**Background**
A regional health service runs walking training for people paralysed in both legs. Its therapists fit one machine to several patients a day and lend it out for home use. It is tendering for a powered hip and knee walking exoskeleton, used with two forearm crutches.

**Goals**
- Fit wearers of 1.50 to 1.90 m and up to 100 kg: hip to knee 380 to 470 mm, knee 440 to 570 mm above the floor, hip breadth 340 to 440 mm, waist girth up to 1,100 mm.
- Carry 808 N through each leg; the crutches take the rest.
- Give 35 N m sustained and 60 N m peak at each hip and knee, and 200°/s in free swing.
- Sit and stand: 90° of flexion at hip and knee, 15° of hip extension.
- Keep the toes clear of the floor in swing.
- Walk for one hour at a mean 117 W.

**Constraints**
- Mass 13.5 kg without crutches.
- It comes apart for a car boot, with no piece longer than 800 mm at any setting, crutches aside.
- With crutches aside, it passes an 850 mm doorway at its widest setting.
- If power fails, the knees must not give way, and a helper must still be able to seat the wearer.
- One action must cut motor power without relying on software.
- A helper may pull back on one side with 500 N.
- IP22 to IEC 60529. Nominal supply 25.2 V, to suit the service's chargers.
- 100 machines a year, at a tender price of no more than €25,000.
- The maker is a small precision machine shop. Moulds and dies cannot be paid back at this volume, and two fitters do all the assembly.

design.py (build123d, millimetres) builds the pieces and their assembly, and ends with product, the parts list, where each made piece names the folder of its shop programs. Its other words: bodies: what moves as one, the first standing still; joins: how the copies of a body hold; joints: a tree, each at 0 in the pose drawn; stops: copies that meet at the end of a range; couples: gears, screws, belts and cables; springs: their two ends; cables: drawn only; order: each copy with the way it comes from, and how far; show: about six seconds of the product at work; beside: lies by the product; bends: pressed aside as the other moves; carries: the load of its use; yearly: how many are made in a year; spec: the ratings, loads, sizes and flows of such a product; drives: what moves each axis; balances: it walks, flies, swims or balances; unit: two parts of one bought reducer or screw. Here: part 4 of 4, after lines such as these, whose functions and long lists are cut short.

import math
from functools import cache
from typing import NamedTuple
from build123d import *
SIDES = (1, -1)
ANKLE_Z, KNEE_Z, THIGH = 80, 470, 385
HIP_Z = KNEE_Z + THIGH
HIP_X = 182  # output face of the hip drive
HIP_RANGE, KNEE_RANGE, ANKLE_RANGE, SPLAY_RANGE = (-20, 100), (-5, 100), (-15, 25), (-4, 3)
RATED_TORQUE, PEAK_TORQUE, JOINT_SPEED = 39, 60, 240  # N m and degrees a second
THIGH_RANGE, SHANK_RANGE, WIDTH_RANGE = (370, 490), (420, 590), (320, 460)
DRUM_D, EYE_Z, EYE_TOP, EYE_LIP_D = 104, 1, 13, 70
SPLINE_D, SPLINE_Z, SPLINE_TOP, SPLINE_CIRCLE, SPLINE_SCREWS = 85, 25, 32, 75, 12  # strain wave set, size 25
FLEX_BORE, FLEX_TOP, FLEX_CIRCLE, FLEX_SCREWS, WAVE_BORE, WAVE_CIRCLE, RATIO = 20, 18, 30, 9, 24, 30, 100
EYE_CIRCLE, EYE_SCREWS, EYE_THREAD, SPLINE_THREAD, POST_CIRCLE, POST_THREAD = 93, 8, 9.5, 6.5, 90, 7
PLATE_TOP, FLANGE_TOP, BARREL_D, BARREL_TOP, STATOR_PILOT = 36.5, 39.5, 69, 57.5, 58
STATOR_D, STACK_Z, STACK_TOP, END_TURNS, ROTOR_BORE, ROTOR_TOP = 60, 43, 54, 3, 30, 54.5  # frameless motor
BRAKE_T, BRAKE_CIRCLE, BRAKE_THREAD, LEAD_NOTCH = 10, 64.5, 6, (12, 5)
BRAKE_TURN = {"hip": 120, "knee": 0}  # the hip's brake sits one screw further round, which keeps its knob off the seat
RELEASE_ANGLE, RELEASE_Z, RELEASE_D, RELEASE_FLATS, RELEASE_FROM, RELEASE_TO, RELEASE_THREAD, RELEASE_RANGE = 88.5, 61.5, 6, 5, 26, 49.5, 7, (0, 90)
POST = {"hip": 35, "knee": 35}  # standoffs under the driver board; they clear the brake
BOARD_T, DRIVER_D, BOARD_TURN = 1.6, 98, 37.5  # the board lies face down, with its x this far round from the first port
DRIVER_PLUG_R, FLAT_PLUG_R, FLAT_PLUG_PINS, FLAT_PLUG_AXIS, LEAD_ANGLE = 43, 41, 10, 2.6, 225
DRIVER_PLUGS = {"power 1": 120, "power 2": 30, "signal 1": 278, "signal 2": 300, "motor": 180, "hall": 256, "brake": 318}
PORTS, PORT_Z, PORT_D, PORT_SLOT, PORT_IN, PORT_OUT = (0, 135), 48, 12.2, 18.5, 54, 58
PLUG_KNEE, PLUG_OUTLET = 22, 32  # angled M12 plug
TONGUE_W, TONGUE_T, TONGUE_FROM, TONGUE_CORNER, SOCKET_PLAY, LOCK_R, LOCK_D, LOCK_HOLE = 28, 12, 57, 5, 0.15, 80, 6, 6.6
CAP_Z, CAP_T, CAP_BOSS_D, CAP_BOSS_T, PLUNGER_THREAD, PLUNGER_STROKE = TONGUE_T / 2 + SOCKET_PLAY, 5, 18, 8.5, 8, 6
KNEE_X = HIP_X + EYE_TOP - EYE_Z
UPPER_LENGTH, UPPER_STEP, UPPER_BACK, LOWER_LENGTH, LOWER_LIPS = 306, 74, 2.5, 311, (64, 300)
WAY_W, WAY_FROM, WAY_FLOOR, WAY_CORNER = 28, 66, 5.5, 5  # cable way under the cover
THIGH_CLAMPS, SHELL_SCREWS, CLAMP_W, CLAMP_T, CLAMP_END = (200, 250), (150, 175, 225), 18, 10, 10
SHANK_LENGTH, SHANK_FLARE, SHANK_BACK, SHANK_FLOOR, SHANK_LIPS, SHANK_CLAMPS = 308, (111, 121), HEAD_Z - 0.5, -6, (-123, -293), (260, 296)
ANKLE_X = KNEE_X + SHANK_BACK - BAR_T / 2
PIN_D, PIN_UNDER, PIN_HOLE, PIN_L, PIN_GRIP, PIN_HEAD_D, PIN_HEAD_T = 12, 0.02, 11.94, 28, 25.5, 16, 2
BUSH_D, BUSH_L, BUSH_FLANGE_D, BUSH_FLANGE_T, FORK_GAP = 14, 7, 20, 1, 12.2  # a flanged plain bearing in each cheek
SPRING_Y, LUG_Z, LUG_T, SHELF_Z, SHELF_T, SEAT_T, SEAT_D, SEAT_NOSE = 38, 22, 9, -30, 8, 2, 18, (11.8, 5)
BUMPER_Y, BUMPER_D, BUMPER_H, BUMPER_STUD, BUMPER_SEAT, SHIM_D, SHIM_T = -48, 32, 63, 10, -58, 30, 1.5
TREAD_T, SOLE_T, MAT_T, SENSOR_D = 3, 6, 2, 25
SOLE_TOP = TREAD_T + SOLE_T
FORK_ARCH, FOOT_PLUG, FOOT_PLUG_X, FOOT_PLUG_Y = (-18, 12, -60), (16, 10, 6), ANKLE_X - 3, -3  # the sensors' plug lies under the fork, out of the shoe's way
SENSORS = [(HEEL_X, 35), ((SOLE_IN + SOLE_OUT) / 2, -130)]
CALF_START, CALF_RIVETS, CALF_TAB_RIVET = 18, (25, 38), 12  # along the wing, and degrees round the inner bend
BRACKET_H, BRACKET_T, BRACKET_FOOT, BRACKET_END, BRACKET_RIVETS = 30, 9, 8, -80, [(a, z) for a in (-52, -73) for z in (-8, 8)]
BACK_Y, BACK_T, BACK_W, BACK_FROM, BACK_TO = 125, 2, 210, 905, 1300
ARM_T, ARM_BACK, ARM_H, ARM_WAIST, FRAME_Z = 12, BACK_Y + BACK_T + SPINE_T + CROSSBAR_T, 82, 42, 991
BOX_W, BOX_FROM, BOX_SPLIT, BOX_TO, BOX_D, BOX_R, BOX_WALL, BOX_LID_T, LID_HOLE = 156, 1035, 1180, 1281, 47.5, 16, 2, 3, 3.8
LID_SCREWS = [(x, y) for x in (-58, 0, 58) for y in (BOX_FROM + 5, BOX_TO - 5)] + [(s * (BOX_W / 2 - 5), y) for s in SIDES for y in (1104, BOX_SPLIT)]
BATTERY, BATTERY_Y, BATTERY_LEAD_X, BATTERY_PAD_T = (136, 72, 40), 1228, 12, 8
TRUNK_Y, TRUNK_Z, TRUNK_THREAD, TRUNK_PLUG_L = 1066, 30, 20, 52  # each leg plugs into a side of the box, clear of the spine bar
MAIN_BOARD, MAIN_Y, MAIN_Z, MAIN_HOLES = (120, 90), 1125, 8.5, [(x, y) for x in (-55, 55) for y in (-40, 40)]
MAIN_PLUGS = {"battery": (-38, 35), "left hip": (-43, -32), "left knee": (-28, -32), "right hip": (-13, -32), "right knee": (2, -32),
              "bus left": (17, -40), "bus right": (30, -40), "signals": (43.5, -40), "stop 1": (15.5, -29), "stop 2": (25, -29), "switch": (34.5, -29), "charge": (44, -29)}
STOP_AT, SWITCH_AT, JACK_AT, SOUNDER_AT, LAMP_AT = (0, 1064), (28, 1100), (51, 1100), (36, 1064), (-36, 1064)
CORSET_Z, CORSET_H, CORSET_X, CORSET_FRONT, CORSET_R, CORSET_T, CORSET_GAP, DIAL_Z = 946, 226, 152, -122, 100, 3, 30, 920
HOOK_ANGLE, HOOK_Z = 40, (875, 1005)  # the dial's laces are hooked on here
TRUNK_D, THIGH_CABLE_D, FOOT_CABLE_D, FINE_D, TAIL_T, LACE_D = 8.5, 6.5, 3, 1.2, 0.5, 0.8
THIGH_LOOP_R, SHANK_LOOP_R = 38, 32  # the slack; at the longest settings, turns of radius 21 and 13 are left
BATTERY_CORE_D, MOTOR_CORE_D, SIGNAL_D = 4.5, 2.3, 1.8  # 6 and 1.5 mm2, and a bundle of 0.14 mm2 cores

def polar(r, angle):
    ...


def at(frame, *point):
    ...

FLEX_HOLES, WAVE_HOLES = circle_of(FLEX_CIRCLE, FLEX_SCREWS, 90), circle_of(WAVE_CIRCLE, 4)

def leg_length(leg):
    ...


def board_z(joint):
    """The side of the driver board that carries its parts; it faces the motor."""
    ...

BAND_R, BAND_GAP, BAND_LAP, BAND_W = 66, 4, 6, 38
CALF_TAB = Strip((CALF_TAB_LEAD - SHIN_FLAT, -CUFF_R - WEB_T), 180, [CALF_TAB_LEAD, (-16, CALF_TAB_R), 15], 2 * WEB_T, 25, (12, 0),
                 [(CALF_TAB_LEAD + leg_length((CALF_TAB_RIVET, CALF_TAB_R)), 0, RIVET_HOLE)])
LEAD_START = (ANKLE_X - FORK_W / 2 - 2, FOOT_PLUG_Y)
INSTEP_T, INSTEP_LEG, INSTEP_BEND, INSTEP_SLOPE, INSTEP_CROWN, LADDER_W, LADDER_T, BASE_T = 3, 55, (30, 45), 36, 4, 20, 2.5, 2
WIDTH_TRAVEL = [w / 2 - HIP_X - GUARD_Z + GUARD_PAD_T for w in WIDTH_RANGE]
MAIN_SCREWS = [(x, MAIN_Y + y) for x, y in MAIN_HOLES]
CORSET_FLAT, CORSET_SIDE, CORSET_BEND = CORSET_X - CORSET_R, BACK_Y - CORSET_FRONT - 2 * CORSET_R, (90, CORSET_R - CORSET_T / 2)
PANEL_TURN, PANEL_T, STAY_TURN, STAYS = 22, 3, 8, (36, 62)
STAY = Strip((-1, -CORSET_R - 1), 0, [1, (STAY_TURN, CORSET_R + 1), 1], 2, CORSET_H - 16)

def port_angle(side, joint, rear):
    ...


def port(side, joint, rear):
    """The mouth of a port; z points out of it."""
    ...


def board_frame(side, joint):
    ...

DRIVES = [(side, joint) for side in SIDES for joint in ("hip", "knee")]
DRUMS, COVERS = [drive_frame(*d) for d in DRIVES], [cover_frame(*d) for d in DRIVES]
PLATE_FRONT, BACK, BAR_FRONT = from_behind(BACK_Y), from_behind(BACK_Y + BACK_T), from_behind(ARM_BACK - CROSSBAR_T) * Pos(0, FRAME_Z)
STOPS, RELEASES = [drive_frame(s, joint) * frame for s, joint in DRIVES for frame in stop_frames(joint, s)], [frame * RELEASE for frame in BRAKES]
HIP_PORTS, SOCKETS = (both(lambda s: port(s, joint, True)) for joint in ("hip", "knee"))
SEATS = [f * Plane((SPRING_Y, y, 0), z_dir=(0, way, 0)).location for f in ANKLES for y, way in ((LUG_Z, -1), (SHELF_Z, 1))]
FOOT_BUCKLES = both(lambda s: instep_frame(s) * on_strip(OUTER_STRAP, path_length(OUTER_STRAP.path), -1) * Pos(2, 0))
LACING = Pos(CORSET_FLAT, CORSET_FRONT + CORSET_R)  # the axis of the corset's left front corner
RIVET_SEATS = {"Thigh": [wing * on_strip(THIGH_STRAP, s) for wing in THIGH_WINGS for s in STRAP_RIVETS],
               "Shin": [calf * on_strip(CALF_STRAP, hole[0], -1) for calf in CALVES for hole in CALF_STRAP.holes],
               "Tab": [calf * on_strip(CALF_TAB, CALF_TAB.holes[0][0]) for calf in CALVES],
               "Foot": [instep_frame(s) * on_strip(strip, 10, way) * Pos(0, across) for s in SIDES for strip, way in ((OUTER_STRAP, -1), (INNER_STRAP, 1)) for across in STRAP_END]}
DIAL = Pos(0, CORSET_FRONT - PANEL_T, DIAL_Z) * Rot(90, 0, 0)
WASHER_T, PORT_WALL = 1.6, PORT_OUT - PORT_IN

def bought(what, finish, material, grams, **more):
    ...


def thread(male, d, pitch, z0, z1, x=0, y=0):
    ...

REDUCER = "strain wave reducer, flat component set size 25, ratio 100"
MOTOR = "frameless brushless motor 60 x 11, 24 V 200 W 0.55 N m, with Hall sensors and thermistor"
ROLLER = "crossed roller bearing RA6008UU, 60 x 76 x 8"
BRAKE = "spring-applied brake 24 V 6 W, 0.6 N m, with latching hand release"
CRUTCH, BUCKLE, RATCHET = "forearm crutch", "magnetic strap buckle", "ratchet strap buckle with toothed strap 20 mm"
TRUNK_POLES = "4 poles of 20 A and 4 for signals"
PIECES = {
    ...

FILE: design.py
    **{f"{name} washer": {"bought": "ISO7089 M6"} for name in ("Width", "Frame", "Shank")}, "Splay washer": {"bought": "ISO7089 M8"}, "Box insert": {"bought": "INSERT M4x8"},
    "Insert": {"bought": "INSERT M3x6"}, "Tongue screw": {"bought": "ISO4026 M5x8"},
    "Encoder magnet": bought("encoder magnet 6 x 2.5, magnetised across its diameter", "nickel", "NdFeB", 0.5),
    "Housing seal": {"bought": "ORING 82x1.5", "material": "rubber NBR"}, "Knob seal": {"bought": "ORING 7x2", "material": "rubber NBR"}, "Power switch": {"bought": "SWITCH rocker"},
    "Charging socket": {"bought": "JACK 5.5x2.1"}, "Charging socket nut": {"bought": "ISO4035 M8x1"}, "Status lamp nut": {"bought": "ISO4035 M8x1"},
    "Rotor bearing outer ring": {"bought": "BEARING 6801"}, "Rotor bearing inner ring": {"bought": "BEARING 6801"},
    "Output bearing outer ring": bought(ROLLER, "steel", "steel", 50), "Output bearing inner ring": bought(ROLLER, "steel", "steel", 40),
    "Circular spline": bought(REDUCER, "steel", "steel", 105), "Flexspline": bought(REDUCER, "steel", "steel", 35),
    "Wave generator": bought(REDUCER, "steel", "steel", 100, threads=[thread(False, 3, 0.5, SPLINE_TOP, SPLINE_Z + 0.5, *p) for p in WAVE_HOLES]),
    "Motor stator": bought(MOTOR, "copper", "steel", 150), "Motor rotor": bought(MOTOR, "nickel", "steel", 40),
    "Brake body": bought(BRAKE, "zinc steel", "steel", 130), "Brake disc": bought(BRAKE, "brown plastic", "steel", 6),
    "Brake release shaft": bought(BRAKE, "zinc steel", "steel", 5, threads=[thread(False, 3, 0.5, RELEASE_TO, RELEASE_TO - RELEASE_THREAD)]),
    "Shaft seal": bought("lip seal G 13 x 19 x 3", "black rubber", "rubber NBR", 1),
    "Rod seal": bought("lip seal G 8 x 12 x 3", "black rubber", "rubber NBR", 0.5),
    "Retaining ring": bought("snap ring for bores SB 21, without lugs", "blackened steel", "spring steel", 1, flexible=True),
    "Ankle pin": bought("hinge pin with flat head and circlip groove, hardened and ground, 12 f7 x 28", "steel", "bearing steel 100Cr6", 28),
    "Ankle circlip": bought("circlip for shafts DIN 471, 12 x 1", "blackened steel", "spring steel", 0.5, flexible=True),
    "Ankle bush": bought("flanged plain bearing 12 x 14 x 7, steel-backed PTFE", "zinc steel", "steel", 3.5),
    "Ankle bumper": bought("polyurethane bumper 32 x 63, 90 Shore A, with M6 stud", "black rubber", "TPU", 68, threads=[thread(True, 6, 1, 0, -BUMPER_STUD)]),
    "Bumper shim": bought("mudguard washer 6.4 x 30 x 1.5", "stainless steel", "stainless steel 304", 8),
    **{name: bought(f"split rubber cable grommet 12 / {d}", "black rubber", "rubber EPDM", 1) for name, d in (("Grommet", THIGH_CABLE_D), ("Trunk grommet", TRUNK_D))},
    **{f"{name} cable tie": bought("cable tie 2.5 mm", "black plastic", "PA6", 0.2) for name in ("Thigh", "Trunk")},
    **{f"{joint.title()} standoff": bought(f"hexagon standoff M3 x {length}, male and female", "aluminium", "aluminium", 2,
                                           threads=[thread(True, 3, 0.5, 0, -6), thread(False, 3, 0.5, length, length - 8)]) for joint, length in POST.items()},
    "Knee socket": bought("M12 panel socket, A-coded, 4 A", "nickel", "brass", 12, threads=[thread(True, 12, 1, 0, -PORT_WALL - 4), thread(True, 12, 1, 2.5, 11)]),
    "Socket nut": bought("lock nut M12 x 1", "nickel", "brass", 2, threads=[thread(False, 12, 1, 0, 3)]),
    "Knee plug": bought("moulded M12 cable plug, angled, A-coded, 4 A", "black plastic", "PA6", 16, threads=[thread(False, 12, 1, 3, 11)]),
    "Trunk socket": bought(f"panel socket M20, {TRUNK_POLES}", "black plastic", "PA6", 14, threads=[thread(True, TRUNK_THREAD, 1, 0, -9), thread(True, 18, 1, 2.5, 11)]),
    "Trunk plug": bought(f"cable plug with strain relief, {TRUNK_POLES}", "black plastic", "PA6", 24, threads=[thread(False, 18, 1, 3, 11)]),
    "Sensor plug": bought("latching plug and socket, 4 poles", "black plastic", "PA6", 1),
    "Trunk socket nut": bought("lock nut M20 x 1", "black plastic", "PA6", 1, threads=[thread(False, TRUNK_THREAD, 1, 0, 3)]),
    "Trunk gasket": bought("flat rubber washer 20 x 25 x 1", "black rubber", "rubber EPDM", 0.2),
    "Locking plunger": bought("short indexing plunger M10 x 1, 6 mm pin, 6 mm stroke", "blackened steel", "steel", 18,
                              threads=[thread(True, 10, 1, CAP_Z + CAP_BOSS_T, CAP_Z + CAP_BOSS_T - PLUNGER_THREAD)]),
    "Emergency stop button": bought("emergency stop button, 16 mm, IP65, two normally closed contacts", "red plastic", "PA6", 18, threads=[thread(True, 16, 1, 0, -12)]),
    "Sounder": bought("panel piezo sounder, 16 mm, IP65, 24 V 0.25 W, 85 dB", "black plastic", "PA6", 7, threads=[thread(True, 16, 1, 0, -12)]),
    "Status lamp": bought("panel indicator, 8 mm, IP67, red and green LED 2 V 0.02 W", "green plastic", "PC", 3, threads=[thread(True, 8, 1, 0, -10)]),
    **{f"{name} nut": bought("lock nut M16 x 1", "black plastic", "PA6", 1, threads=[thread(False, 16, 1, 0, 3)]) for name in ("Button", "Sounder")},
    "Battery": bought("lithium-ion battery 25.2 V 6 Ah of high-current cells, 60 A, with protection board and thermistor", "blue plastic", "PVC", 750),
    "Lace hook": bought("sew-on lace hook", "black plastic", "PA6", 1),
    "Foot force sensor": bought("force sensing resistor, 25 mm, with load puck", "grey plastic", "PET", 1),
    "Thigh buckle": bought(BUCKLE, "#e4e4e4 plastic", "PA6", 12), "Buckle button": bought(BUCKLE, "black plastic", "PA6", 2),
    "Buckle base": bought(BUCKLE, "black plastic", "PA6", 4), "Ratchet base": bought(RATCHET, "black plastic", "PA6", 3),
    "Dial base": bought("lacing dial", "black plastic", "PA6", 3),
    "Foot buckle": bought(RATCHET, "black plastic", "PA6", 14), "Toothed strap": bought(RATCHET, "black plastic", "PA6", 8),
    **{name: bought(f"cam buckle {width} mm", "black plastic", "acetal (POM)", grams) for name, width, grams in (("Webbing buckle", 25, 6), ("Calf buckle", 25, 6), ("Band adjuster", BAND_W, 9))},
    "Chest buckle": bought("side release buckle 15 mm with two adjusters", "black plastic", "acetal (POM)", 6), "Lacing dial": bought("lacing dial", "#242424 plastic", "PA6", 12),
    "Crutch tube": bought(CRUTCH, "aluminium", "aluminium", 290), "Crutch tip": bought(CRUTCH, "black rubber", "rubber", 70),
    "Crutch collar": bought(CRUTCH, "#c4122f plastic", "PP", 10), "Crutch grip": bought(CRUTCH, "#c4122f plastic", "PP", 245),
}


# ======================================================================== bodies, joins and the order of assembly
def of(name, k=0, count=1):
    """The copies of a piece that belong to the k-th leg or drive."""
    return [f"{name}-{k * count + n + 1}" for n in range(count)]


def each(k, *names):
    return [copy for name in names for copy in (of(name, k) if isinstance(name, str) else of(name[0], k, name[1]))]


def put(names, way=None, travel=40):
    return {"put": names, "from": list(way), "travel": travel} if way else {"put": names}


def tied(names):
    return {"put": names, "in_place": "tied"}


def threaded(names):
    return {"put": names, "in_place": "threaded"}


def way_of(frame, sign=1):
    """Along the z of a place."""
    return [round(sign * v, 4) for v in Plane(frame).z_dir]


def join(a, b, how):
    a, b = (a * len(b), b) if len(a) == 1 else (a, b * len(a)) if len(b) == 1 else (a, b)
    return [[p, q, how] for p, q in zip(a, b)]


HAND = ("left", "right")
UP, DOWN, FRONT, REAR = (0, 0, 1), (0, 0, -1), (0, -1, 0), (0, 1, 0)


def own(k, name, count=1):
    """The copies of a piece that the hips or the knees have to themselves."""
    return of(f"{DRIVES[k][1].title()} {name}", k // 2, count)


def handed(k, name):
    return [f"{HAND[k].title()} {name}-1"]


def link_of(k):
    return handed(k // 2, "upper thigh link" if DRIVES[k][1] == "hip" else "lower thigh link")


def rear_port(k):
    """What stands in the rear port: at the hip the trunk cable's grommet, at the knee the socket for the foot."""
    return each(k // 2, "Trunk grommet", "Trunk cable tie") if DRIVES[k][1] == "hip" else each(k // 2, "Knee socket", "Socket nut", "Knee plug")


def drive_bodies(k):
    """The copies of drive k that go with its housing, its rotor and its output."""
    housing = each(k, "Output bearing outer ring", "Gear housing", ("Eye screw", EYE_SCREWS), "Circular spline", "Motor plate", "Housing seal", "Shaft seal",
                   ("Rotor bearing outer ring", 2), "Retaining ring", "Motor stator", "Stator housing", ("Circular spline screw", SPLINE_SCREWS), "Driver board",
                   ("Driver screw", 2), ("Cover screw", 2), ("Port bracket", 2), ("Port seal", 2), ("Port screw", 4), "Grommet", "Thigh cable tie", ("Buffer pin", 2), ("Stop buffer", 2))
    housing += link_of(k) + own(k, "standoff", 4) + own(k, "cover") + rear_port(k)
    rotor = each(k, "Wave generator", ("Wave generator screw", 4), "Rotor shaft", "Rod seal", ("Rotor bearing inner ring", 2), "Bearing spacer", "Rotor cup", "Motor rotor")
    output = each(k, "Output bearing inner ring", "Output hub", "Flexspline", ("Flexspline screw", FLEX_SCREWS), "Encoder magnet", "Coupling head", "Coupling cap",
                  ("Cap screw", 4), ("Cap dowel", 2), "Locking plunger", "Key pin", "Tongue screw", "Joint guard", "Guard pad", ("Guard screw", 3)) + own(k, "encoder rod")
    housing, rotor = housing + each(k, "Brake body", ("Brake screw", 3)), rotor + of("Brake disc", k)
    if DRIVES[k][1] == "knee":
        housing += of("Knee disc", k // 2)
    return housing, rotor, output


def drive_joins(k):
    # Rotor bearings and lip seals are drawn at their nominal sizes; the interference lies in their makers' tolerances
    return [*join(of("Buffer pin", k, 2), link_of(k), "press"), *join(of("Buffer pin", k, 2), of("Stop buffer", k, 2), "press"), *join(of("Port seal", k, 2), of("Port bracket", k, 2), "glue"),
            *join(each(k, "Key pin", ("Cap dowel", 2)), of("Coupling head", k), "press"), *join(of("Guard pad", k), of("Joint guard", k), "glue"),
            *join(of("Motor stator", k), of("Stator housing", k), "glue"), *join(of("Motor rotor", k), of("Rotor cup", k), "glue"),
            *join(of("Rotor cup", k), of("Rotor shaft", k), "glue"), *join(of("Shaft seal", k) + of("Rotor bearing outer ring", k, 2), of("Motor plate", k), "press"),
            *join(each(k, ("Rotor bearing inner ring", 2), "Rod seal"), of("Rotor shaft", k), "press"), *join(own(k, "encoder rod"), of("Output hub", k), "glue"),
            *join(of("Encoder magnet", k), own(k, "encoder rod"), "glue"), *(join(of("Knee disc", k // 2), own(k, "cover"), "glue") if k % 2 else [])]


def drive_steps(k):
    """Drive k is built onto its link; its motor is built aside."""
    side, joint = DRIVES[k]
    out, back = (side, 0, 0), (-side, 0, 0)
    bearings = [put([a, b], out) for a, b in zip(of("Rotor bearing outer ring", k, 2), of("Rotor bearing inner ring", k, 2))]
    brake = [put(each(k, "Brake body", "Brake disc", "Brake release shaft"), out), put(of("Brake screw", k, 3), out)]
    knob = [{"group": f"knob {k}", "steps": [put(of("Release knob", k)), put(of("Knob seal", k), way_of(RELEASES[k], -1))]}]
    trim = [*([put(of("Knee disc", k // 2), out)] if joint == "knee" else []), *[put(names, way_of(RELEASES[k])) for names in ([f"@knob {k}"], of("Knob screw", k))]]
    brackets, port_screws, ways = of("Port bracket", k, 2), of("Port screw", k, 4), [way_of(port(side, joint, rear)) for rear in (False, True)]
    seals = [put([seal], [-v for v in way], 15) for seal, way in zip(of("Port seal", k, 2), ways)]
    return [
        *knob,
        {"group": f"shaft {k}", "steps": [put(of("Rotor shaft", k)), put(of("Rod seal", k), back), put(of("Wave generator", k), back), put(of("Wave generator screw", k, 4), out)]},
        {"group": f"rotor {k}", "steps": [put(of("Rotor cup", k)), put(of("Motor rotor", k), back)]},
        {"group": f"stator {k}", "steps": [put(of("Stator housing", k)), put(of("Motor stator", k), out)]},
        {"group": f"motor {k}", "steps": [put(of("Motor plate", k)), put(of("Shaft seal", k), back), *bearings, put(of("Retaining ring", k), out), put(of("Housing seal", k), out),
                                          put([f"@shaft {k}"], back), put(of("Bearing spacer", k), out), put([f"@rotor {k}"], out), put([f"@stator {k}"], out)]},
        {"group": f"thigh port {k}", "steps": [put(brackets[:1]), seals[0], put(of("Grommet", k), ways[0]), tied(of("Thigh cable tie", k))]},
        {"group": f"rear port {k}", "steps": [put(brackets[1:]), seals[1], put(rear_port(k)[:1], ways[1]), put(rear_port(k)[1:2], [-v for v in ways[1]], 15) if k % 2 else tied(rear_port(k)[1:])]},
        {"group": f"head {k}", "steps": [put(of("Coupling head", k)), put(each(k, "Key pin", ("Cap dowel", 2)), out)]},
        {"group": f"drive {k}", "steps": [
            put(link_of(k)), put(of("Buffer pin", k, 2), back), put(of("Stop buffer", k, 2), back), put(each(k, "Output bearing outer ring", "Output bearing inner ring"), out),
            put(of("Output hub", k), out), put(of("Gear housing", k), out), put(of("Eye screw", k, EYE_SCREWS), back), put([f"@head {k}"], back),
            put(of("Flexspline", k), out), put(of("Flexspline screw", k, FLEX_SCREWS), out), put(own(k, "encoder rod"), out), put(of("Encoder magnet", k), out),
            put(of("Circular spline", k), out), put([f"@motor {k}"], out, 70), put(of("Circular spline screw", k, SPLINE_SCREWS), out), *brake,
            put([f"@thigh port {k}"], ways[0]), put(port_screws[:2], ways[0], 20), put([f"@rear port {k}"], ways[1]), put(port_screws[2:], ways[1], 20),
            put(own(k, "standoff", 4), out), put(of("Driver board", k), out), put(of("Driver screw", k, 2), out),
            put(own(k, "cover"), out, 60), put(of("Cover screw", k, 2), out), *trim,
            put(of("Coupling cap", k), out, 80), put(of("Cap screw", k, 4), out, 80), put(of("Joint guard", k), back), put(of("Guard screw", k, 3), back), put(of("Guard pad", k), back)]}]


def leg_bodies(k):
    (hip_housing, hip_rotor, hip_output), (knee_housing, knee_rotor, knee_output) = drive_bodies(2 * k), drive_bodies(2 * k + 1)
    cover_screws, seats, seat_screws = of("Link cover screw", k, 10), of("Spring seat", k, 2), of("Seat screw", k, 2)
    bodies = {
        "slider": of("Pelvic slider", k),
        "pelvic arm": each(k, "Pelvic arm", "Splay pin", ("Splay washer", 2), ("Splay screw", 2), "Hip pad") + hip_output,
        "upper thigh": hip_housing, "hip rotor": hip_rotor,
        "thigh": knee_housing + cover_screws[:6] + each(k, "Thigh clamp plate", ("Thigh insert", 2), ("Thigh clamp screw", 2), "Thigh cover", "Thigh shell", ("Shell screw", 3), "Thigh pad",
                                                        "Thigh strap", "Thigh band", "Band tab", "Band adjuster", "Band pad", "Adjuster pad", ("Thigh rivet", 4), ("Thigh rivet washer", 4),
                                                        "Buckle base", "Thigh buckle", "Buckle button"),
        "knee rotor": knee_rotor,
        **{f"{joint} brake release": each(2 * k + n, "Brake release shaft", "Release knob", "Knob seal", "Knob screw") for n, joint in enumerate(("hip", "knee"))},
        "shank": knee_output + cover_screws[6:] + handed(k, "shank link") + handed(k, "shin cuff") + each(
            k, "Shank cover", "Shank clamp plate", ("Shank insert", 2), ("Shank washer", 2), ("Shank clamp screw", 2), "Cuff bracket", ("Bracket rivet", 4), ("Cuff screw", 2), "Shin pad",
            ("Calf strap", 2), ("Calf tab", 2), ("Calf buckle", 2), ("Shin rivet", 4), ("Shin rivet washer", 4), ("Tab rivet", 2), ("Tab rivet washer", 2)),
        "lower shank": each(k, "Ankle bar", "Ankle pin", "Ankle circlip", "Ankle spring", "Bumper platen") + seats[:1] + seat_screws[:1],
        "foot": handed(k, "foot plate") + seats[1:] + seat_screws[1:] + each(
            k, "Ankle fork", ("Ankle bush", 2), "Ankle stop pin", "Ankle bumper", "Bumper shim", "Tread", "Toe pad", ("Fork screw, thread lock", 3), ("Foot force sensor", 2), "Foot mat",
            "Sensor plug", "Outer foot strap", "Inner foot strap", ("Foot rivet", 4), ("Foot rivet washer", 4), "Ratchet base", "Foot buckle", "Toothed strap")}
    return {f"{HAND[k]} {name}": members for name, members in bodies.items()}


def leg_joins(k):
    # The straps' free ends are not joined: each goes round its buckle's bar, and is gripped by the cam where the wearer has drawn it.
    return [*join(of("Splay pin", k), of("Pelvic arm", k), "press"), *join(of("Hip pad", k), of("Pelvic arm", k), "glue"),
            *join(of("Thigh pad", k), of("Thigh shell", k), "glue"), *join(each(k, "Thigh strap", "Thigh band"), of("Buckle base", k), "sew"),
            *join(each(k, "Band adjuster", "Adjuster pad"), of("Band tab", k), "sew"),
            *join(of("Band pad", k), of("Thigh band", k), "sew"), *join(of("Shin pad", k), handed(k, "shin cuff"), "glue"),
            *join(of("Calf buckle", k, 2), of("Calf tab", k, 2), "sew"),
            *join(each(k, "Ankle pin", "Bumper platen"), of("Ankle bar", k), "press"), *join(each(k, "Ankle stop pin", ("Ankle bush", 2)), of("Ankle fork", k), "press"),
            *join(each(k, "Tread", "Foot mat", ("Foot force sensor", 2), "Sensor plug"), handed(k, "foot plate"), "glue"), *join(of("Toe pad", k), of("Tread", k), "glue"),
            *join(each(k, "Ratchet base", "Toothed strap"), each(k, "Outer foot strap", "Inner foot strap"), "sew"),
            *join(handed(k, "side webbing"), handed(k, "shoulder strap") + of("Webbing buckle", k), "sew"), *join(of("Lower webbing", k), ["Corset-1"], "sew"),
            *join(of("Chest strap", k), handed(k, "shoulder strap"), "sew")]


def riveting(name, k):
    """The washers and rivets of one leg's straps, each along its own axis."""
    count = len(RIVET_SEATS[name]) // 2
    return [put([copy], way_of(seat), 20) for n, seat in enumerate(RIVET_SEATS[name]) if n // count == k for copy in each(n, f"{name} rivet washer", f"{name} rivet")]


def leg_steps(k):
    side, hand = SIDES[k], HAND[k]
    out, back = (side, 0, 0), (-side, 0, 0)
    cover_screws, seats, seat_screws = of("Link cover screw", k, 10), of("Spring seat", k, 2), of("Seat screw", k, 2)
    radial = lambda angle: (side * polar(1, angle)[0], polar(1, angle)[1], 0)
    bracket = [put(of("Cuff bracket", k), radial(BRACKET_END / 2)), *[put([rivet], radial(a)) for rivet, (a, z) in zip(of("Bracket rivet", k, 4), BRACKET_RIVETS)]]
    bushes = [{"put": [bush], "path": [[-way * BUSH_L, 0, 0], [0, 0, 40]]} for bush, way in zip(of("Ankle bush", k, 2), SIDES)]  # from between the cheeks
    return [
        *drive_steps(2 * k), *drive_steps(2 * k + 1),
        *[{"group": f"{hand} {name.lower()} clamp", "steps": [put(of(f"{name} clamp plate", k)), put(of(f"{name} insert", k, 2), out)]} for name in ("Thigh", "Shank")],
        {"group": f"{hand} thigh cuff", "steps": [put(of("Thigh shell", k)), put(of("Thigh strap", k), FRONT, 60), put(of("Band tab", k), REAR, 60), *riveting("Thigh", k),
                                                  put(of("Thigh pad", k), back, 20), put(of("Band adjuster", k), REAR), threaded(of("Thigh band", k)), put(each(k, "Band pad", "Adjuster pad"), UP, 70),
                                                  put(each(k, "Buckle base", "Thigh buckle", "Buckle button"), FRONT)]},
        {"group": f"{hand} thigh unit", "steps": [put([f"@drive {2 * k + 1}"]), put([f"@drive {2 * k}"], back, 90), put([f"@{hand} thigh clamp"], back), put(of("Thigh clamp screw", k, 2), out),
                                                  put(of("Thigh cover", k), out, 90), put(cover_screws[:6], out), put([f"@{hand} thigh cuff"], back), put(of("Shell screw", k, 3), back, 20)]},
        {"group": f"{hand} fork", "steps": [put(of("Ankle fork", k)), *bushes, put(of("Bumper shim", k), UP), put(of("Ankle bumper", k), UP), put(seats[1:], UP), put(seat_screws[1:], UP)]},
        {"group": f"{hand} ankle bar", "steps": [put(of("Ankle bar", k)), put(seats[:1], DOWN), put(seat_screws[:1], DOWN), put(of("Bumper platen", k), DOWN)]},
        {"group": f"{hand} ankle", "steps": [put([f"@{hand} fork"]), put(of("Ankle spring", k), UP, 60), put([f"@{hand} ankle bar"], UP, 70), put(of("Ankle pin", k), back),
                                             put(of("Ankle stop pin", k), back), put(of("Ankle circlip", k), out)]},
        {"group": f"{hand} foot", "steps": [put(handed(k, "foot plate")), put(each(k, "Outer foot strap", "Inner foot strap"), UP, 60), *riveting("Foot", k),
                                            put(each(k, "Ratchet base", "Foot buckle", "Toothed strap"), way_of(FOOT_BUCKLES[k] * Rot(0, 30, 0)), 60),
                                            put(each(k, ("Foot force sensor", 2), "Foot mat", "Sensor plug"), UP, 10), put([f"@{hand} ankle"], UP), put(of("Fork screw, thread lock", k, 3), DOWN),
                                            put(of("Toe pad", k), DOWN), put(of("Tread", k), DOWN)]},
        {"group": f"{hand} shin cuff", "steps": [put(handed(k, "shin cuff")), *bracket, put(of("Calf tab", k, 2), radial(-90 - CALF_TAB_RIVET)), *riveting("Tab", k),
                                                 put(of("Calf buckle", k, 2), radial(-90 + CALF_TAB.path[1][0])), threaded(of("Calf strap", k, 2)), *riveting("Shin", k), put(of("Shin pad", k), UP, 130)]},
        {"group": f"{hand} lower leg", "steps": [
            put([f"@{hand} foot"]), put(handed(k, "shank link"), out), put([f"@{hand} shank clamp"], back), put(of("Shank washer", k, 2), out),
            put(of("Shank clamp screw", k, 2), out), put(of("Shank cover", k), out),
            put(cover_screws[6:], out), put([f"@{hand} shin cuff"], back, 50), put(of("Cuff screw", k, 2), FRONT)]},
        {"group": f"{hand} side of the pelvis", "steps": [
            put(of("Pelvic arm", k)), put(of("Splay pin", k), REAR), put(of("Pelvic slider", k), REAR), put(of("Splay washer", k, 2), REAR), put(of("Splay screw", k, 2), REAR),
            put(of("Hip pad", k), back)]}]


WAIST_STEPS = [
    {"group": "lid", "steps": [put(["Box lid-1"]), put(["Emergency stop button-1", "Power switch-1", "Charging socket-1", "Sounder-1", "Status lamp-1"], REAR),
                               put(["Button nut-1", "Charging socket nut-1", "Sounder nut-1", "Status lamp nut-1", "Battery pad-1"], FRONT)]},
    {"group": "box", "steps": [put(["Box-1"]), put(of("Insert", 0, len(MAIN_SCREWS + LID_SCREWS)) + of("Box insert", 0, 4), REAR, 60),
                               *[put(of(name, k), (way * s, 0, 0), 15) for k, s in enumerate(SIDES) for name, way in (("Trunk gasket", 1), ("Trunk socket", 1), ("Trunk socket nut", -1))]]},
    put(["Crossbar-1"]), put(of("Width insert", 0, 4), REAR), put(of("Spine bar", 0, 2), FRONT), put(["Back plate-1"], FRONT), put(of("Frame washer", 0, 4), FRONT),
    put(of("Frame screw, thread lock", 0, 4), FRONT), put(of("Handle", 0, 2), REAR), put(of("Handle screw", 0, 4), FRONT),
    put(["Corset-1"], FRONT), put(of("Corset bar", 0, 2), FRONT), put(of("Corset screw", 0, 4), REAR),
    put(["Left shoulder strap-1", "Right shoulder strap-1"], UP), put(of("Shoulder bar", 0, 2), FRONT), put(of("Shoulder screw", 0, 2) + of("Spine tip screw", 0, 2), REAR),
    put(["@box"], REAR), put(of("Box screw", 0, 4), FRONT),
    put(["Main board-1"], REAR, 50), put(of("Board screw", 0, 4), REAR, 50), put(["Battery-1"], REAR, 50),
    put(["Lid gasket-1"], REAR), put(["@lid"], REAR), put(of("Lid screw", 0, len(LID_SCREWS)), REAR),
    put(["Back pad-1"], FRONT), put(["Lumbar pad-1"], FRONT), put(["Front panel-1"], FRONT), put(of("Stay pocket", 0, 4), FRONT), put(["Dial base-1", "Lacing dial-1", *of("Lace hook", 0, 2)], FRONT),
    *[put(names, (s, 0, 0)) for k, s in enumerate(SIDES) for names in (handed(k, "side webbing"), of("Webbing buckle", k))], threaded(of("Lower webbing", 0, 2)),
    {"group": "chest", "steps": [put(["Chest buckle-1"]), threaded(of("Chest strap", 0, 2))]}, put(["@chest"], FRONT)]


def docking_steps(k):
    """The five modules are plugged together."""
    out, hand = (SIDES[k], 0, 0), HAND[k]
    return [put([f"@{hand} side of the pelvis"], out, 130), put(of("Width washer", k, 2), REAR), put(of("Width screw", k, 2), REAR),
            put([f"@{hand} thigh unit"], DOWN, 60), put([f"@{hand} lower leg"], DOWN, 60), put(of("Locking plunger", k, 2), out),
            *[put(of("Tongue screw", n), way_of(DRUMS[n] * Rot(0, 90, 0)), 15) for n in (2 * k, 2 * k + 1)], put(of("Trunk plug", k), out), put(of("Knee plug", k), way_of(SOCKETS[k])),
            put(each(k, "Crutch tube", "Crutch tip", "Crutch collar", "Crutch grip"), out)]


def leg_joints(k):
    s, hand = SIDES[k], HAND[k]
    joint = lambda name, kind, on, moves, place, axis, travel=None, **more: {
        "name": f"{hand} {name}", "type": kind, "on": on if on == "waist" else f"{hand} {on}", "moves": f"{hand} {moves}", "at": list(place), "axis": list(axis),
        **({"range": list(travel)} if travel else {}), **more}
    hip, knee, ankle, corner = (s * HIP_X, 0, HIP_Z), (s * KNEE_X, 0, KNEE_Z), (s * ANKLE_X, 0, ANKLE_Z), (s * HIP_X, ARM_BACK, FRAME_Z)
    return [joint("hip width", "slide", "waist", "slider", corner, (s, 0, 0), WIDTH_TRAVEL, holds_by=[of("Width washer", k, 2)[0], *of("Pelvic slider", k)]),
            joint("hip splay", "hinge", "slider", "pelvic arm", corner, (0, -s, 0), SPLAY_RANGE, lifted=True, holds_by=each(k, "Pelvic arm", "Pelvic slider")),
            joint("hip", "hinge", "pelvic arm", "upper thigh", hip, (-1, 0, 0), HIP_RANGE),
            joint("hip rotor", "hinge", "upper thigh", "hip rotor", hip, (1, 0, 0)),
            joint("thigh length", "slide", "upper thigh", "thigh", (s * KNEE_X, 0, KNEE_Z + THIGH_CLAMPS[0]), DOWN, [v - THIGH for v in THIGH_RANGE], lifted=True,
                  holds_by=of("Thigh clamp plate", k) + link_of(2 * k)),
            joint("knee", "hinge", "thigh", "shank", knee, (1, 0, 0), KNEE_RANGE),
            joint("knee rotor", "hinge", "thigh", "knee rotor", knee, (1, 0, 0)),
            *[joint(f"{name} brake release", "hinge", on, f"{name} brake release", at(RELEASES[n], 0, 0, RELEASE_FROM), Plane(RELEASES[n]).z_dir, RELEASE_RANGE,
                    holds_by=each(n, "Brake body", "Brake release shaft")) for n, name, on in ((2 * k, "hip", "upper thigh"), (2 * k + 1, "knee", "thigh"))],
            joint("shank length", "slide", "shank", "lower shank", (s * ANKLE_X, 0, KNEE_Z - SHANK_CLAMPS[0]), DOWN, [v - KNEE_Z for v in SHANK_RANGE], lifted=True,
                  holds_by=each(k, "Shank clamp plate", "Ankle bar")),
            joint("ankle", "hinge", "lower shank", "foot", ankle, (1, 0, 0), ANKLE_RANGE, lifted=True)]


def leg_stops(k):
    hand, width = HAND[k], of("Width screw", k, 2)
    ranges = {j["name"]: j.get("range") for j in leg_joints(k)}
    slider, bar, heads, buffers = of("Pelvic slider", k), of("Ankle bar", k), of("Coupling head", k, 2), of("Stop buffer", k, 4)
    stops = [("hip width", width[::-1], slider), ("hip splay", of("Splay screw", k, 2)[:1] * 2, slider), ("thigh length", of("Thigh clamp screw", k, 2)[::-1], link_of(2 * k)),
             ("shank length", of("Shank clamp screw", k, 2)[::-1], bar), ("ankle", of("Ankle stop pin", k) * 2, bar),
             ("hip", buffers[:2], heads[:1]), ("knee", link_of(2 * k + 1) + buffers[3:], heads[1:])]
    return [{"joint": f"{hand} {name}", "at": end, "between": [stop, *met]} for name, pair, met in stops for end, stop in zip(ranges[f"{hand} {name}"], pair)]


# ======================================================================== wiring
def laid(body, frame, r, *corners):
    """The points of a cable that runs from corner to corner in a frame, with bends of radius r."""
    corners = [Vector(at(frame, *corner)) for corner in corners]
    ways = [(b - a).normalized() for a, b in zip(corners, corners[1:])]
    points = [(corners[0], ways[0])]
    for corner, before, after in zip(corners[1:], ways, ways[1:]):
        reach = r * math.tan(math.radians(before.get_angle(after)) / 2)
        points += [(corner - before * reach, before), (corner + after * reach, after)]
    return [[body, list(p), list(way)] for p, way in points + [(corners[-1], ways[-1])]]


def cable(d, colour, *runs):
    return {"d": d, "finish": f"{colour} rubber", "through": [point for run in runs for point in run]}


def lead(body, frame, d, colour, *corners):
    return cable(d, colour, laid(body, frame, 3.05 * d, *corners))


POLES = ((-1, "red"), (1, "black"))


def drive_leads(k):
    side, joint = DRIVES[k]
    body, frame, face = f"{HAND[k // 2]} {'upper thigh' if joint == 'hip' else 'thigh'}", board_frame(side, joint), board_z(joint)
    spot = lambda angle, r, aside, z: at(Rot(0, 0, angle), r, aside, face + BOARD_T - z)
    upright = lambda plug, z: [spot(DRIVER_PLUGS[plug], DRIVER_PLUG_R, 0, height) for height in (z, face)]
    sideways = lambda plug, out, way: [spot(DRIVER_PLUGS[plug], FLAT_PLUG_R + out, way * aside, face - FLAT_PLUG_AXIS) for aside in (19, -FLAT_PLUG_PINS)]
    notch, lane, leads = BARREL_TOP - LEAD_NOTCH[1] / 2, BARREL_D / 2 + 3.5, []
    for n, colour in enumerate(("blue", "yellow", "green")):
        way_out = [spot(LEAD_ANGLE, r, 2.5 * (n - 1.5), notch) for r in (STATOR_D / 2 - 2, lane + 2 + 2 * n)]
        leads.append(lead(body, frame, MOTOR_CORE_D, colour, *way_out, *sideways("motor", 3.5 * (n - 1), 1)))
    way_out = [spot(LEAD_ANGLE, r, 3.75, notch) for r in (STATOR_D / 2 - 2, lane + 2)]
    leads.append(lead(body, frame, SIGNAL_D, "grey", *way_out, spot(LEAD_ANGLE + 17, lane, 0, PORT_Z - 2), *upright("hall", PORT_Z - 2)))
    for n, angle in enumerate(BOARD_TURN - a for a in PORTS):  # each port's cores go round the motor to the far plugs, so that the board can be lifted while it is wired
        def from_port(turn, z):
            steps = math.ceil(abs(turn) / 24)
            return [spot(angle, PORT_IN - 4, 0, (z + PORT_Z) / 2), *[spot(angle + turn * i / steps, lane, 0, z) for i in range(steps + 1)]]

        plug = f"signal {n + 1}"
        turn = (DRIVER_PLUGS[plug] - angle + 180) % 360 - 180
        leads.append(lead(body, frame, SIGNAL_D, "grey", *from_port(turn - math.copysign(16, turn), PORT_Z - 3.5), *upright(plug, PORT_Z - 3.5)))
        if PORTS[n] == port_angle(side, joint, joint == "hip"):
            plug = f"power {n + 1}"
            leads += [lead(body, frame, MOTOR_CORE_D, colour, *from_port((DRIVER_PLUGS[plug] - angle) % 360 - 46, PORT_Z + 1 + 1.5 * pole), *sideways(plug, -2.5 * pole, -1)) for pole, colour in POLES]
    if joint == "hip":  # the knee's two cores pass from port to port, clear of the hip's board; their crimped splices are left out
        first, last = (BOARD_TURN - a for a in PORTS)
        for pole, colour in POLES:
            arc = [spot(first + (last - first) * i / 6, lane, 0, PORT_Z + 6 + 1.2 * pole) for i in range(7)]
            leads.append(lead(body, frame, MOTOR_CORE_D, colour, spot(first, PORT_IN - 4, 1.2 * pole, PORT_Z + 2), *arc, spot(last, PORT_IN - 4, 1.2 * pole, PORT_Z + 2)))
    if joint == "knee":
        way_out = [spot(DRIVER_PLUGS["brake"] - 30, r, 0, z) for r, z in ((BARREL_D / 2, BARREL_TOP + 4), (41, BARREL_TOP + 4), (41, PORT_Z + 2))]
        leads.append(lead(body, frame, SIGNAL_D, "white", *way_out, *upright("brake", PORT_Z + 2)))
    else:  # from the turned brake the lead goes round its rim to the same plug
        start, rim, high = DRIVER_PLUGS["brake"] - 30 - BRAKE_TURN[joint], BARREL_D / 2, BARREL_TOP + 4
        way_out = [spot(start - turn, rim + gap, 0, high) for turn, gap in ((0, 0.5), (5.5, 4), *[(a, 2) for a in range(33, 184, 15)])]
        leads.append(lead(body, frame, SIGNAL_D, "white", *way_out, *upright("brake", high)))
    return leads


# From the lid: the plug, how far aside its pins lie, the part's place and depth, and the lane of its leads. The lamp's black lead has two cores
LID_LEADS = [("stop 1", 0, (STOP_AT[0] - 3.5, STOP_AT[1]), 22, 25), ("stop 2", 0, (STOP_AT[0] + 3.5, STOP_AT[1]), 22, 32), ("switch", 0, SWITCH_AT, 17, 40),
             ("charge", 0, JACK_AT, 13, 56), ("signals", 2, SOUNDER_AT, 20, 46), ("signals", -2, LAMP_AT, 16, 60)]

def box_leads():
    top, far = MAIN_Z + BOARD_T, MAIN_Y + 16
    pin = lambda plug, dx, dy, z: (MAIN_PLUGS[plug][0] + dx, MAIN_Y + MAIN_PLUGS[plug][1] + dy, z)
    leads = []
    for pole, colour in POLES:
        x, end = BATTERY_LEAD_X - 3.6 * pole, pin("battery", 0, 3.6 * pole, top + 4)
        leads.append(lead("waist", BACK, BATTERY_CORE_D, colour, (x, BATTERY_Y - BATTERY[1] / 2, end[2]), (x, *end[1:]), end))
        for plug, pins, (x, y), deep, aside in LID_LEADS:  # long enough to lay the lid aside
            z = top + 14.5 + pole
            leads.append(lead("waist", BACK, FINE_D, colour, (x + 1.5 * pole, y, BOX_D + BOX_LID_T - deep), (x + 1.5 * pole, y, z), (aside, y + 10, z), (aside, far, z), (aside - 11, far, z),
                              *[pin(plug, pins + pole, 0, height) for height in (z, top)]))
    for s, hand in zip(SIDES, HAND):
        socket_end = lambda dy, dz: [(-s * (BOX_W / 2 - inside), TRUNK_Y + dy, TRUNK_Z + dz) for inside in (9, 20)]
        for n, joint in enumerate(("hip", "knee")):
            for pole, colour in POLES:
                end = pin(f"{hand} {joint}", -2.5 * pole, 0, top + FLAT_PLUG_AXIS)
                leads.append(lead("waist", BACK, MOTOR_CORE_D, colour, *socket_end(3 * pole * s, -1 - 4 * n), (end[0], TRUNK_Y - 8 + 2 * s * pole, end[2]), end))
        leads.append(lead("waist", BACK, SIGNAL_D, "grey", *socket_end(0, 3), *[pin(f"bus {hand}", 0, 0, height) for height in (TRUNK_Z - 4, top)]))
    return leads


def leg_cables(k):
    s, hand = SIDES[k], HAND[k]
    point = lambda body, place, way: [[body if body == "waist" else f"{hand} {body}", [s * place[0], *place[1:]], [s * way[0], *way[1:]]]]
    run = lambda body, r, *corners: laid(body if body == "waist" else f"{hand} {body}", Location(), r, *[(s * x, y, z) for x, y, z in corners])

    def slack(bodies, r, x, drift, y, z):
        """One turn to the rear, which pays out as the link is lengthened."""
        return [p for n, body in enumerate(bodies) for (u, v) in [polar(1, 180 + 90 * n)]
                for p in point(body, (x + drift * n / 4, y + r * (1 + u), z + r * v), (drift / 2 / math.pi / r, -v, u))]

    hip_x, knee_x = HIP_X + PORT_Z, KNEE_X + PORT_Z
    trunk = cable(TRUNK_D, "black", point("waist", (BOX_W / 2 + TRUNK_PLUG_L, BACK_Y + BACK_T + TRUNK_Z, TRUNK_Y), (1, 0, 0)),
                  point("slider", (HIP_X + 20, 240, FRAME_Z + 4), (0.35, 0.15, -0.92)), point("upper thigh", (hip_x - 4, 175, HIP_Z + 55), (0.1, -1, 0)),
                  laid(f"{hand} upper thigh", HIP_PORTS[k], 0, (0, 0, 20), (0, 0, -PORT_WALL - 4)))
    way_x, loop_z = KNEE_X + (WAY_FLOOR + EYE_TOP) / 2, KNEE_Z + LOWER_LENGTH - 19
    thigh = cable(THIGH_CABLE_D, "black", run("upper thigh", 0, (hip_x, 0, HIP_Z - PORT_IN + 4), (hip_x, 0, HIP_Z - PORT_OUT - 7)),
                  slack(["upper thigh"] + 4 * ["thigh"], THIGH_LOOP_R, hip_x - 1, -18, 0, loop_z),
                  run("thigh", 20, (way_x, 9.5, KNEE_Z + THIGH_CLAMPS[1] + 8), (way_x, 9.5, KNEE_Z + 180), (way_x, 0, KNEE_Z + 140), (way_x, 0, KNEE_Z + 109), (knee_x, 0, KNEE_Z + 74),
                      (knee_x, 0, KNEE_Z + PORT_IN - 4)))
    shank_x, outer_x, plug_x, plug_z = KNEE_X + (SHANK_FLOOR + TONGUE_T / 2) / 2, ANKLE_X + PIN_L - PIN_GRIP / 2 + 2, FOOT_PLUG_X + FOOT_PLUG[0] / 2, SOLE_TOP + FOOT_PLUG[2] / 2
    foot = cable(FOOT_CABLE_D, "black", laid(f"{hand} thigh", SOCKETS[k], 0, (0, PLUG_OUTLET, PLUG_KNEE), (0, PLUG_OUTLET + 4, PLUG_KNEE)),
                 point("thigh", (knee_x, 110, KNEE_Z - 42), DOWN), point("thigh", (knee_x - 10, 62, KNEE_Z - 92), (-0.3, -0.9, -0.3)),
                 point("shank", (KNEE_X + 16, 4, KNEE_Z - 133), (-0.5, -0.4, -0.77)),
                 run("shank", 12, (shank_x, 0, KNEE_Z - 165), (shank_x, 0, KNEE_Z - 180), (shank_x, -10, KNEE_Z - 225), (shank_x, -10, KNEE_Z - SHANK_LENGTH)),
                 slack(4 * ["shank"] + ["lower shank"], SHANK_LOOP_R, shank_x + 2, 5, -10, ANKLE_Z + 45),
                 run("foot", 9.5, (outer_x, FOOT_PLUG_Y, ANKLE_Z - 30), (outer_x, FOOT_PLUG_Y, plug_z), (plug_x, FOOT_PLUG_Y, plug_z)))
    floor, edge = SOLE_TOP + TAIL_T / 2, lambda middle: tuple(middle + (Vector(LEAD_START) - middle).normalized() * SENSOR_D / 2)[:2]
    tails = [cable(TAIL_T, "grey", run("foot", 3, (plug_x - FOOT_PLUG[0], FOOT_PLUG_Y, floor), (*LEAD_START, floor), (*edge(Vector(place)), floor))) for place in SENSORS]
    return [trunk, thigh, foot, *tails]


def lace(z):
    """From the dial over the front panel, round a hook and back."""
    strands = []
    for way in SIDES:
        climb = (z - DIAL_Z) / (CORSET_FLAT + leg_length((HOOK_ANGLE, CORSET_R)))
        strand = [(at(DIAL, 15, 2 * way, BASE_T + 1), (1, 0, climb))]
        for angle, out in ((0, PANEL_T + 1), (PANEL_TURN + 8, PANEL_T + 2), (HOOK_ANGLE, STAY.t + 2)):
            height = z - climb * leg_length((HOOK_ANGLE - angle, CORSET_R)) + 3.5 * way
            strand.append((at(LACING, *polar(CORSET_R + out, angle - 90), height), (*polar(1, angle), climb * (angle < HOOK_ANGLE))))
        strands.append([["waist", list(place), [way * v for v in heading]] for place, heading in strand[::way]])
    return cable(LACE_D, "black", strands[0], [["waist", list(at(LACING, *polar(CORSET_R + STAY.t + 2, HOOK_ANGLE - 88), z)), list(DOWN)]], strands[1])


# Rails
#   battery  25.2 V (29.4 V full), 40 A, 60 A at peak: XT60 plug on the main board; the charging socket feeds it through a 3 A fuse and a diode
#   motor    one relay for each leg, 20 A, 30 A at peak. Behind it each drive has its own 15 A fuse, its own XT30 plugs and its own two cores of 1.5 mm2
#   logic    25.2 V: from the battery through its own 3 A fuse and the power switch; one core of the same cables, beside the two of the CAN bus
#   relay    25.2 V, 0.1 A: from the logic rail through the stop button's first contact; it feeds the relays' coils, and never leaves the box
#   run      25.2 V, 1 A while the brakes lift: from the logic rail through its second contact; it feeds the brakes by one more core, and switches the coils' return
#   12 V 0.6 A for the gates and 3.3 V 0.6 A on each driver board, and 3.3 V 1 A on the main board: converters on the logic rail
# Loads and inputs
#   hip and knee motors, 10 A, 17 A at peak: the bridge on the drive's own board, by three leads to its motor plug; two phase shunts read both ways
#   their Hall sensors and thermistors: one lead to its hall plug
#   joint encoders: the chip in the middle of each driver board, over the magnet on the output
#   brakes, 0.25 A each from the run rail, and held at half voltage once lifted: one lead to the brake plug of the drive's own board. No back-driven motor can feed them, and they can be lifted with the motors off
#   heel and toe sensors: the plug under the ankle fork and the foot cable, to a signal plug of the knee's board
#   stop button: two leads for each contact. Either opens both relays; the controller reads both, drops the brakes on either, and won't start while they disagree
#   brake release: before each start the controller turns each hip and knee against its closed brake, and so finds a knob that was left open
#   lamp and sounder: one plug on the main board. Green is ready and flashes while charging; red and a tone tell of a low battery (from 20%), a fault or a lost radio link
#   tilt sensor and radio: on the main board
CABLES = [*box_leads(), *(c for k in range(len(DRIVES)) for c in drive_leads(k)), *leg_cables(0), *leg_cables(1), *map(lace, HOOK_Z)]


def gait(left, right, seconds):
    return {"move": {f"{hand} {joint}": angle for hand, angles in zip(HAND, (left, right)) for joint, angle in zip(("hip", "knee", "ankle"), angles)}, "seconds": seconds}


STANCE, SWING, STRIKE, PUSH = (0, 0, 0), (38, 68, -5), (15, 2, 10), (-12, 2, -10)
LEGS = (0, 1)
product = {
    "name": "Powered hip and knee walking exoskeleton",
    "yearly": 100,
    "pieces": PIECES,
    "bodies": {"waist": ["Crossbar-1"], **leg_bodies(0), **leg_bodies(1)},
    # The inserts are melted into the box with a hot tip; the front panel is sewn along its right edge only, and the laces close its left
    "joins": [*(j for k in range(len(DRIVES)) for j in drive_joins(k)), *(j for k in LEGS for j in leg_joins(k)),
              *join(of("Insert", 0, len(MAIN_SCREWS + LID_SCREWS)) + of("Box insert", 0, 4), ["Box-1"], "press"), ["Power switch-1", "Box lid-1", "snap"], ["Battery pad-1", "Box lid-1", "glue"],
              ["Lid gasket-1", "Box-1", "glue"], ["Back pad-1", "Back plate-1", "glue"],
              ["Lumbar pad-1", "Corset-1", "glue"], *join(["Front panel-1", *of("Stay pocket", 0, 4)], ["Corset-1"], "sew"), ["Dial base-1", "Front panel-1", "sew"],
              *join(of("Lace hook", 0, 2), ["Stay pocket-1"], "sew")],
    "joints": [j for k in LEGS for j in leg_joints(k)],
    "stops": [s for k in LEGS for s in leg_stops(k)],
    "couples": [{"follows": f"{HAND[k // 2]} {joint} rotor", "drive": f"{HAND[k // 2]} {joint}", "ratio": -RATIO, "between": each(k, "Wave generator", "Flexspline"), "unit": True}
                for k, (side, joint) in enumerate(DRIVES)],
    "drives": [{"joint": f"{HAND[k // 2]} {joint}", "by": each(k, "Motor stator", "Motor rotor"), "rated": RATED_TORQUE, "peak": PEAK_TORQUE, "speed": JOINT_SPEED, "brake": True}
               for k, (side, joint) in enumerate(DRIVES)],
    "springs": [{"copy": f"Ankle spring-{k + 1}", "from": [f"{HAND[k]} lower shank", list(at(SEATS[2 * k], 0, 0, SEAT_T))], "to": [f"{HAND[k]} foot", list(at(SEATS[2 * k + 1], 0, 0, SEAT_T))]} for k in LEGS],
    "bends": [pair for k in LEGS for pair in (each(k, "Ankle bumper", "Bumper platen"), each(k, "Ankle bumper", "Ankle bar"),
                                              of("Stop buffer", 2 * k + 1, 2)[:1] + of("Coupling head", 2 * k + 1))],
    "cables": CABLES,
    "order": [*leg_steps(0), *leg_steps(1), *WAIST_STEPS, *docking_steps(0), *docking_steps(1)],
    "show": [gait(SWING, STANCE, 0.8), gait(STRIKE, PUSH, 0.7), gait(STANCE, SWING, 0.8), gait(PUSH, STRIKE, 0.7), gait(SWING, STANCE, 0.8), gait(STRIKE, PUSH, 0.7),
             gait(STANCE, SWING, 0.8), gait(STANCE, STANCE, 0.7)],
    "balances": True,
    "beside": [copy for k in LEGS for copy in each(k, "Crutch tube", "Crutch tip", "Crutch collar", "Crutch grip")],
    "carries": [{"on": handed(k, "foot plate"), "newtons": 808} for k in LEGS],
    "spec": {"grams": 13500 + 2 * 615,  # 13.5 kg and two crutches
             "volts": 25.2, "watts": 117, "ip": 22, "run_hours": 1, "loads": [{"joint": f"left {joint}", "newton_metres": PEAK_TORQUE} for joint in ("hip", "knee")]},
}
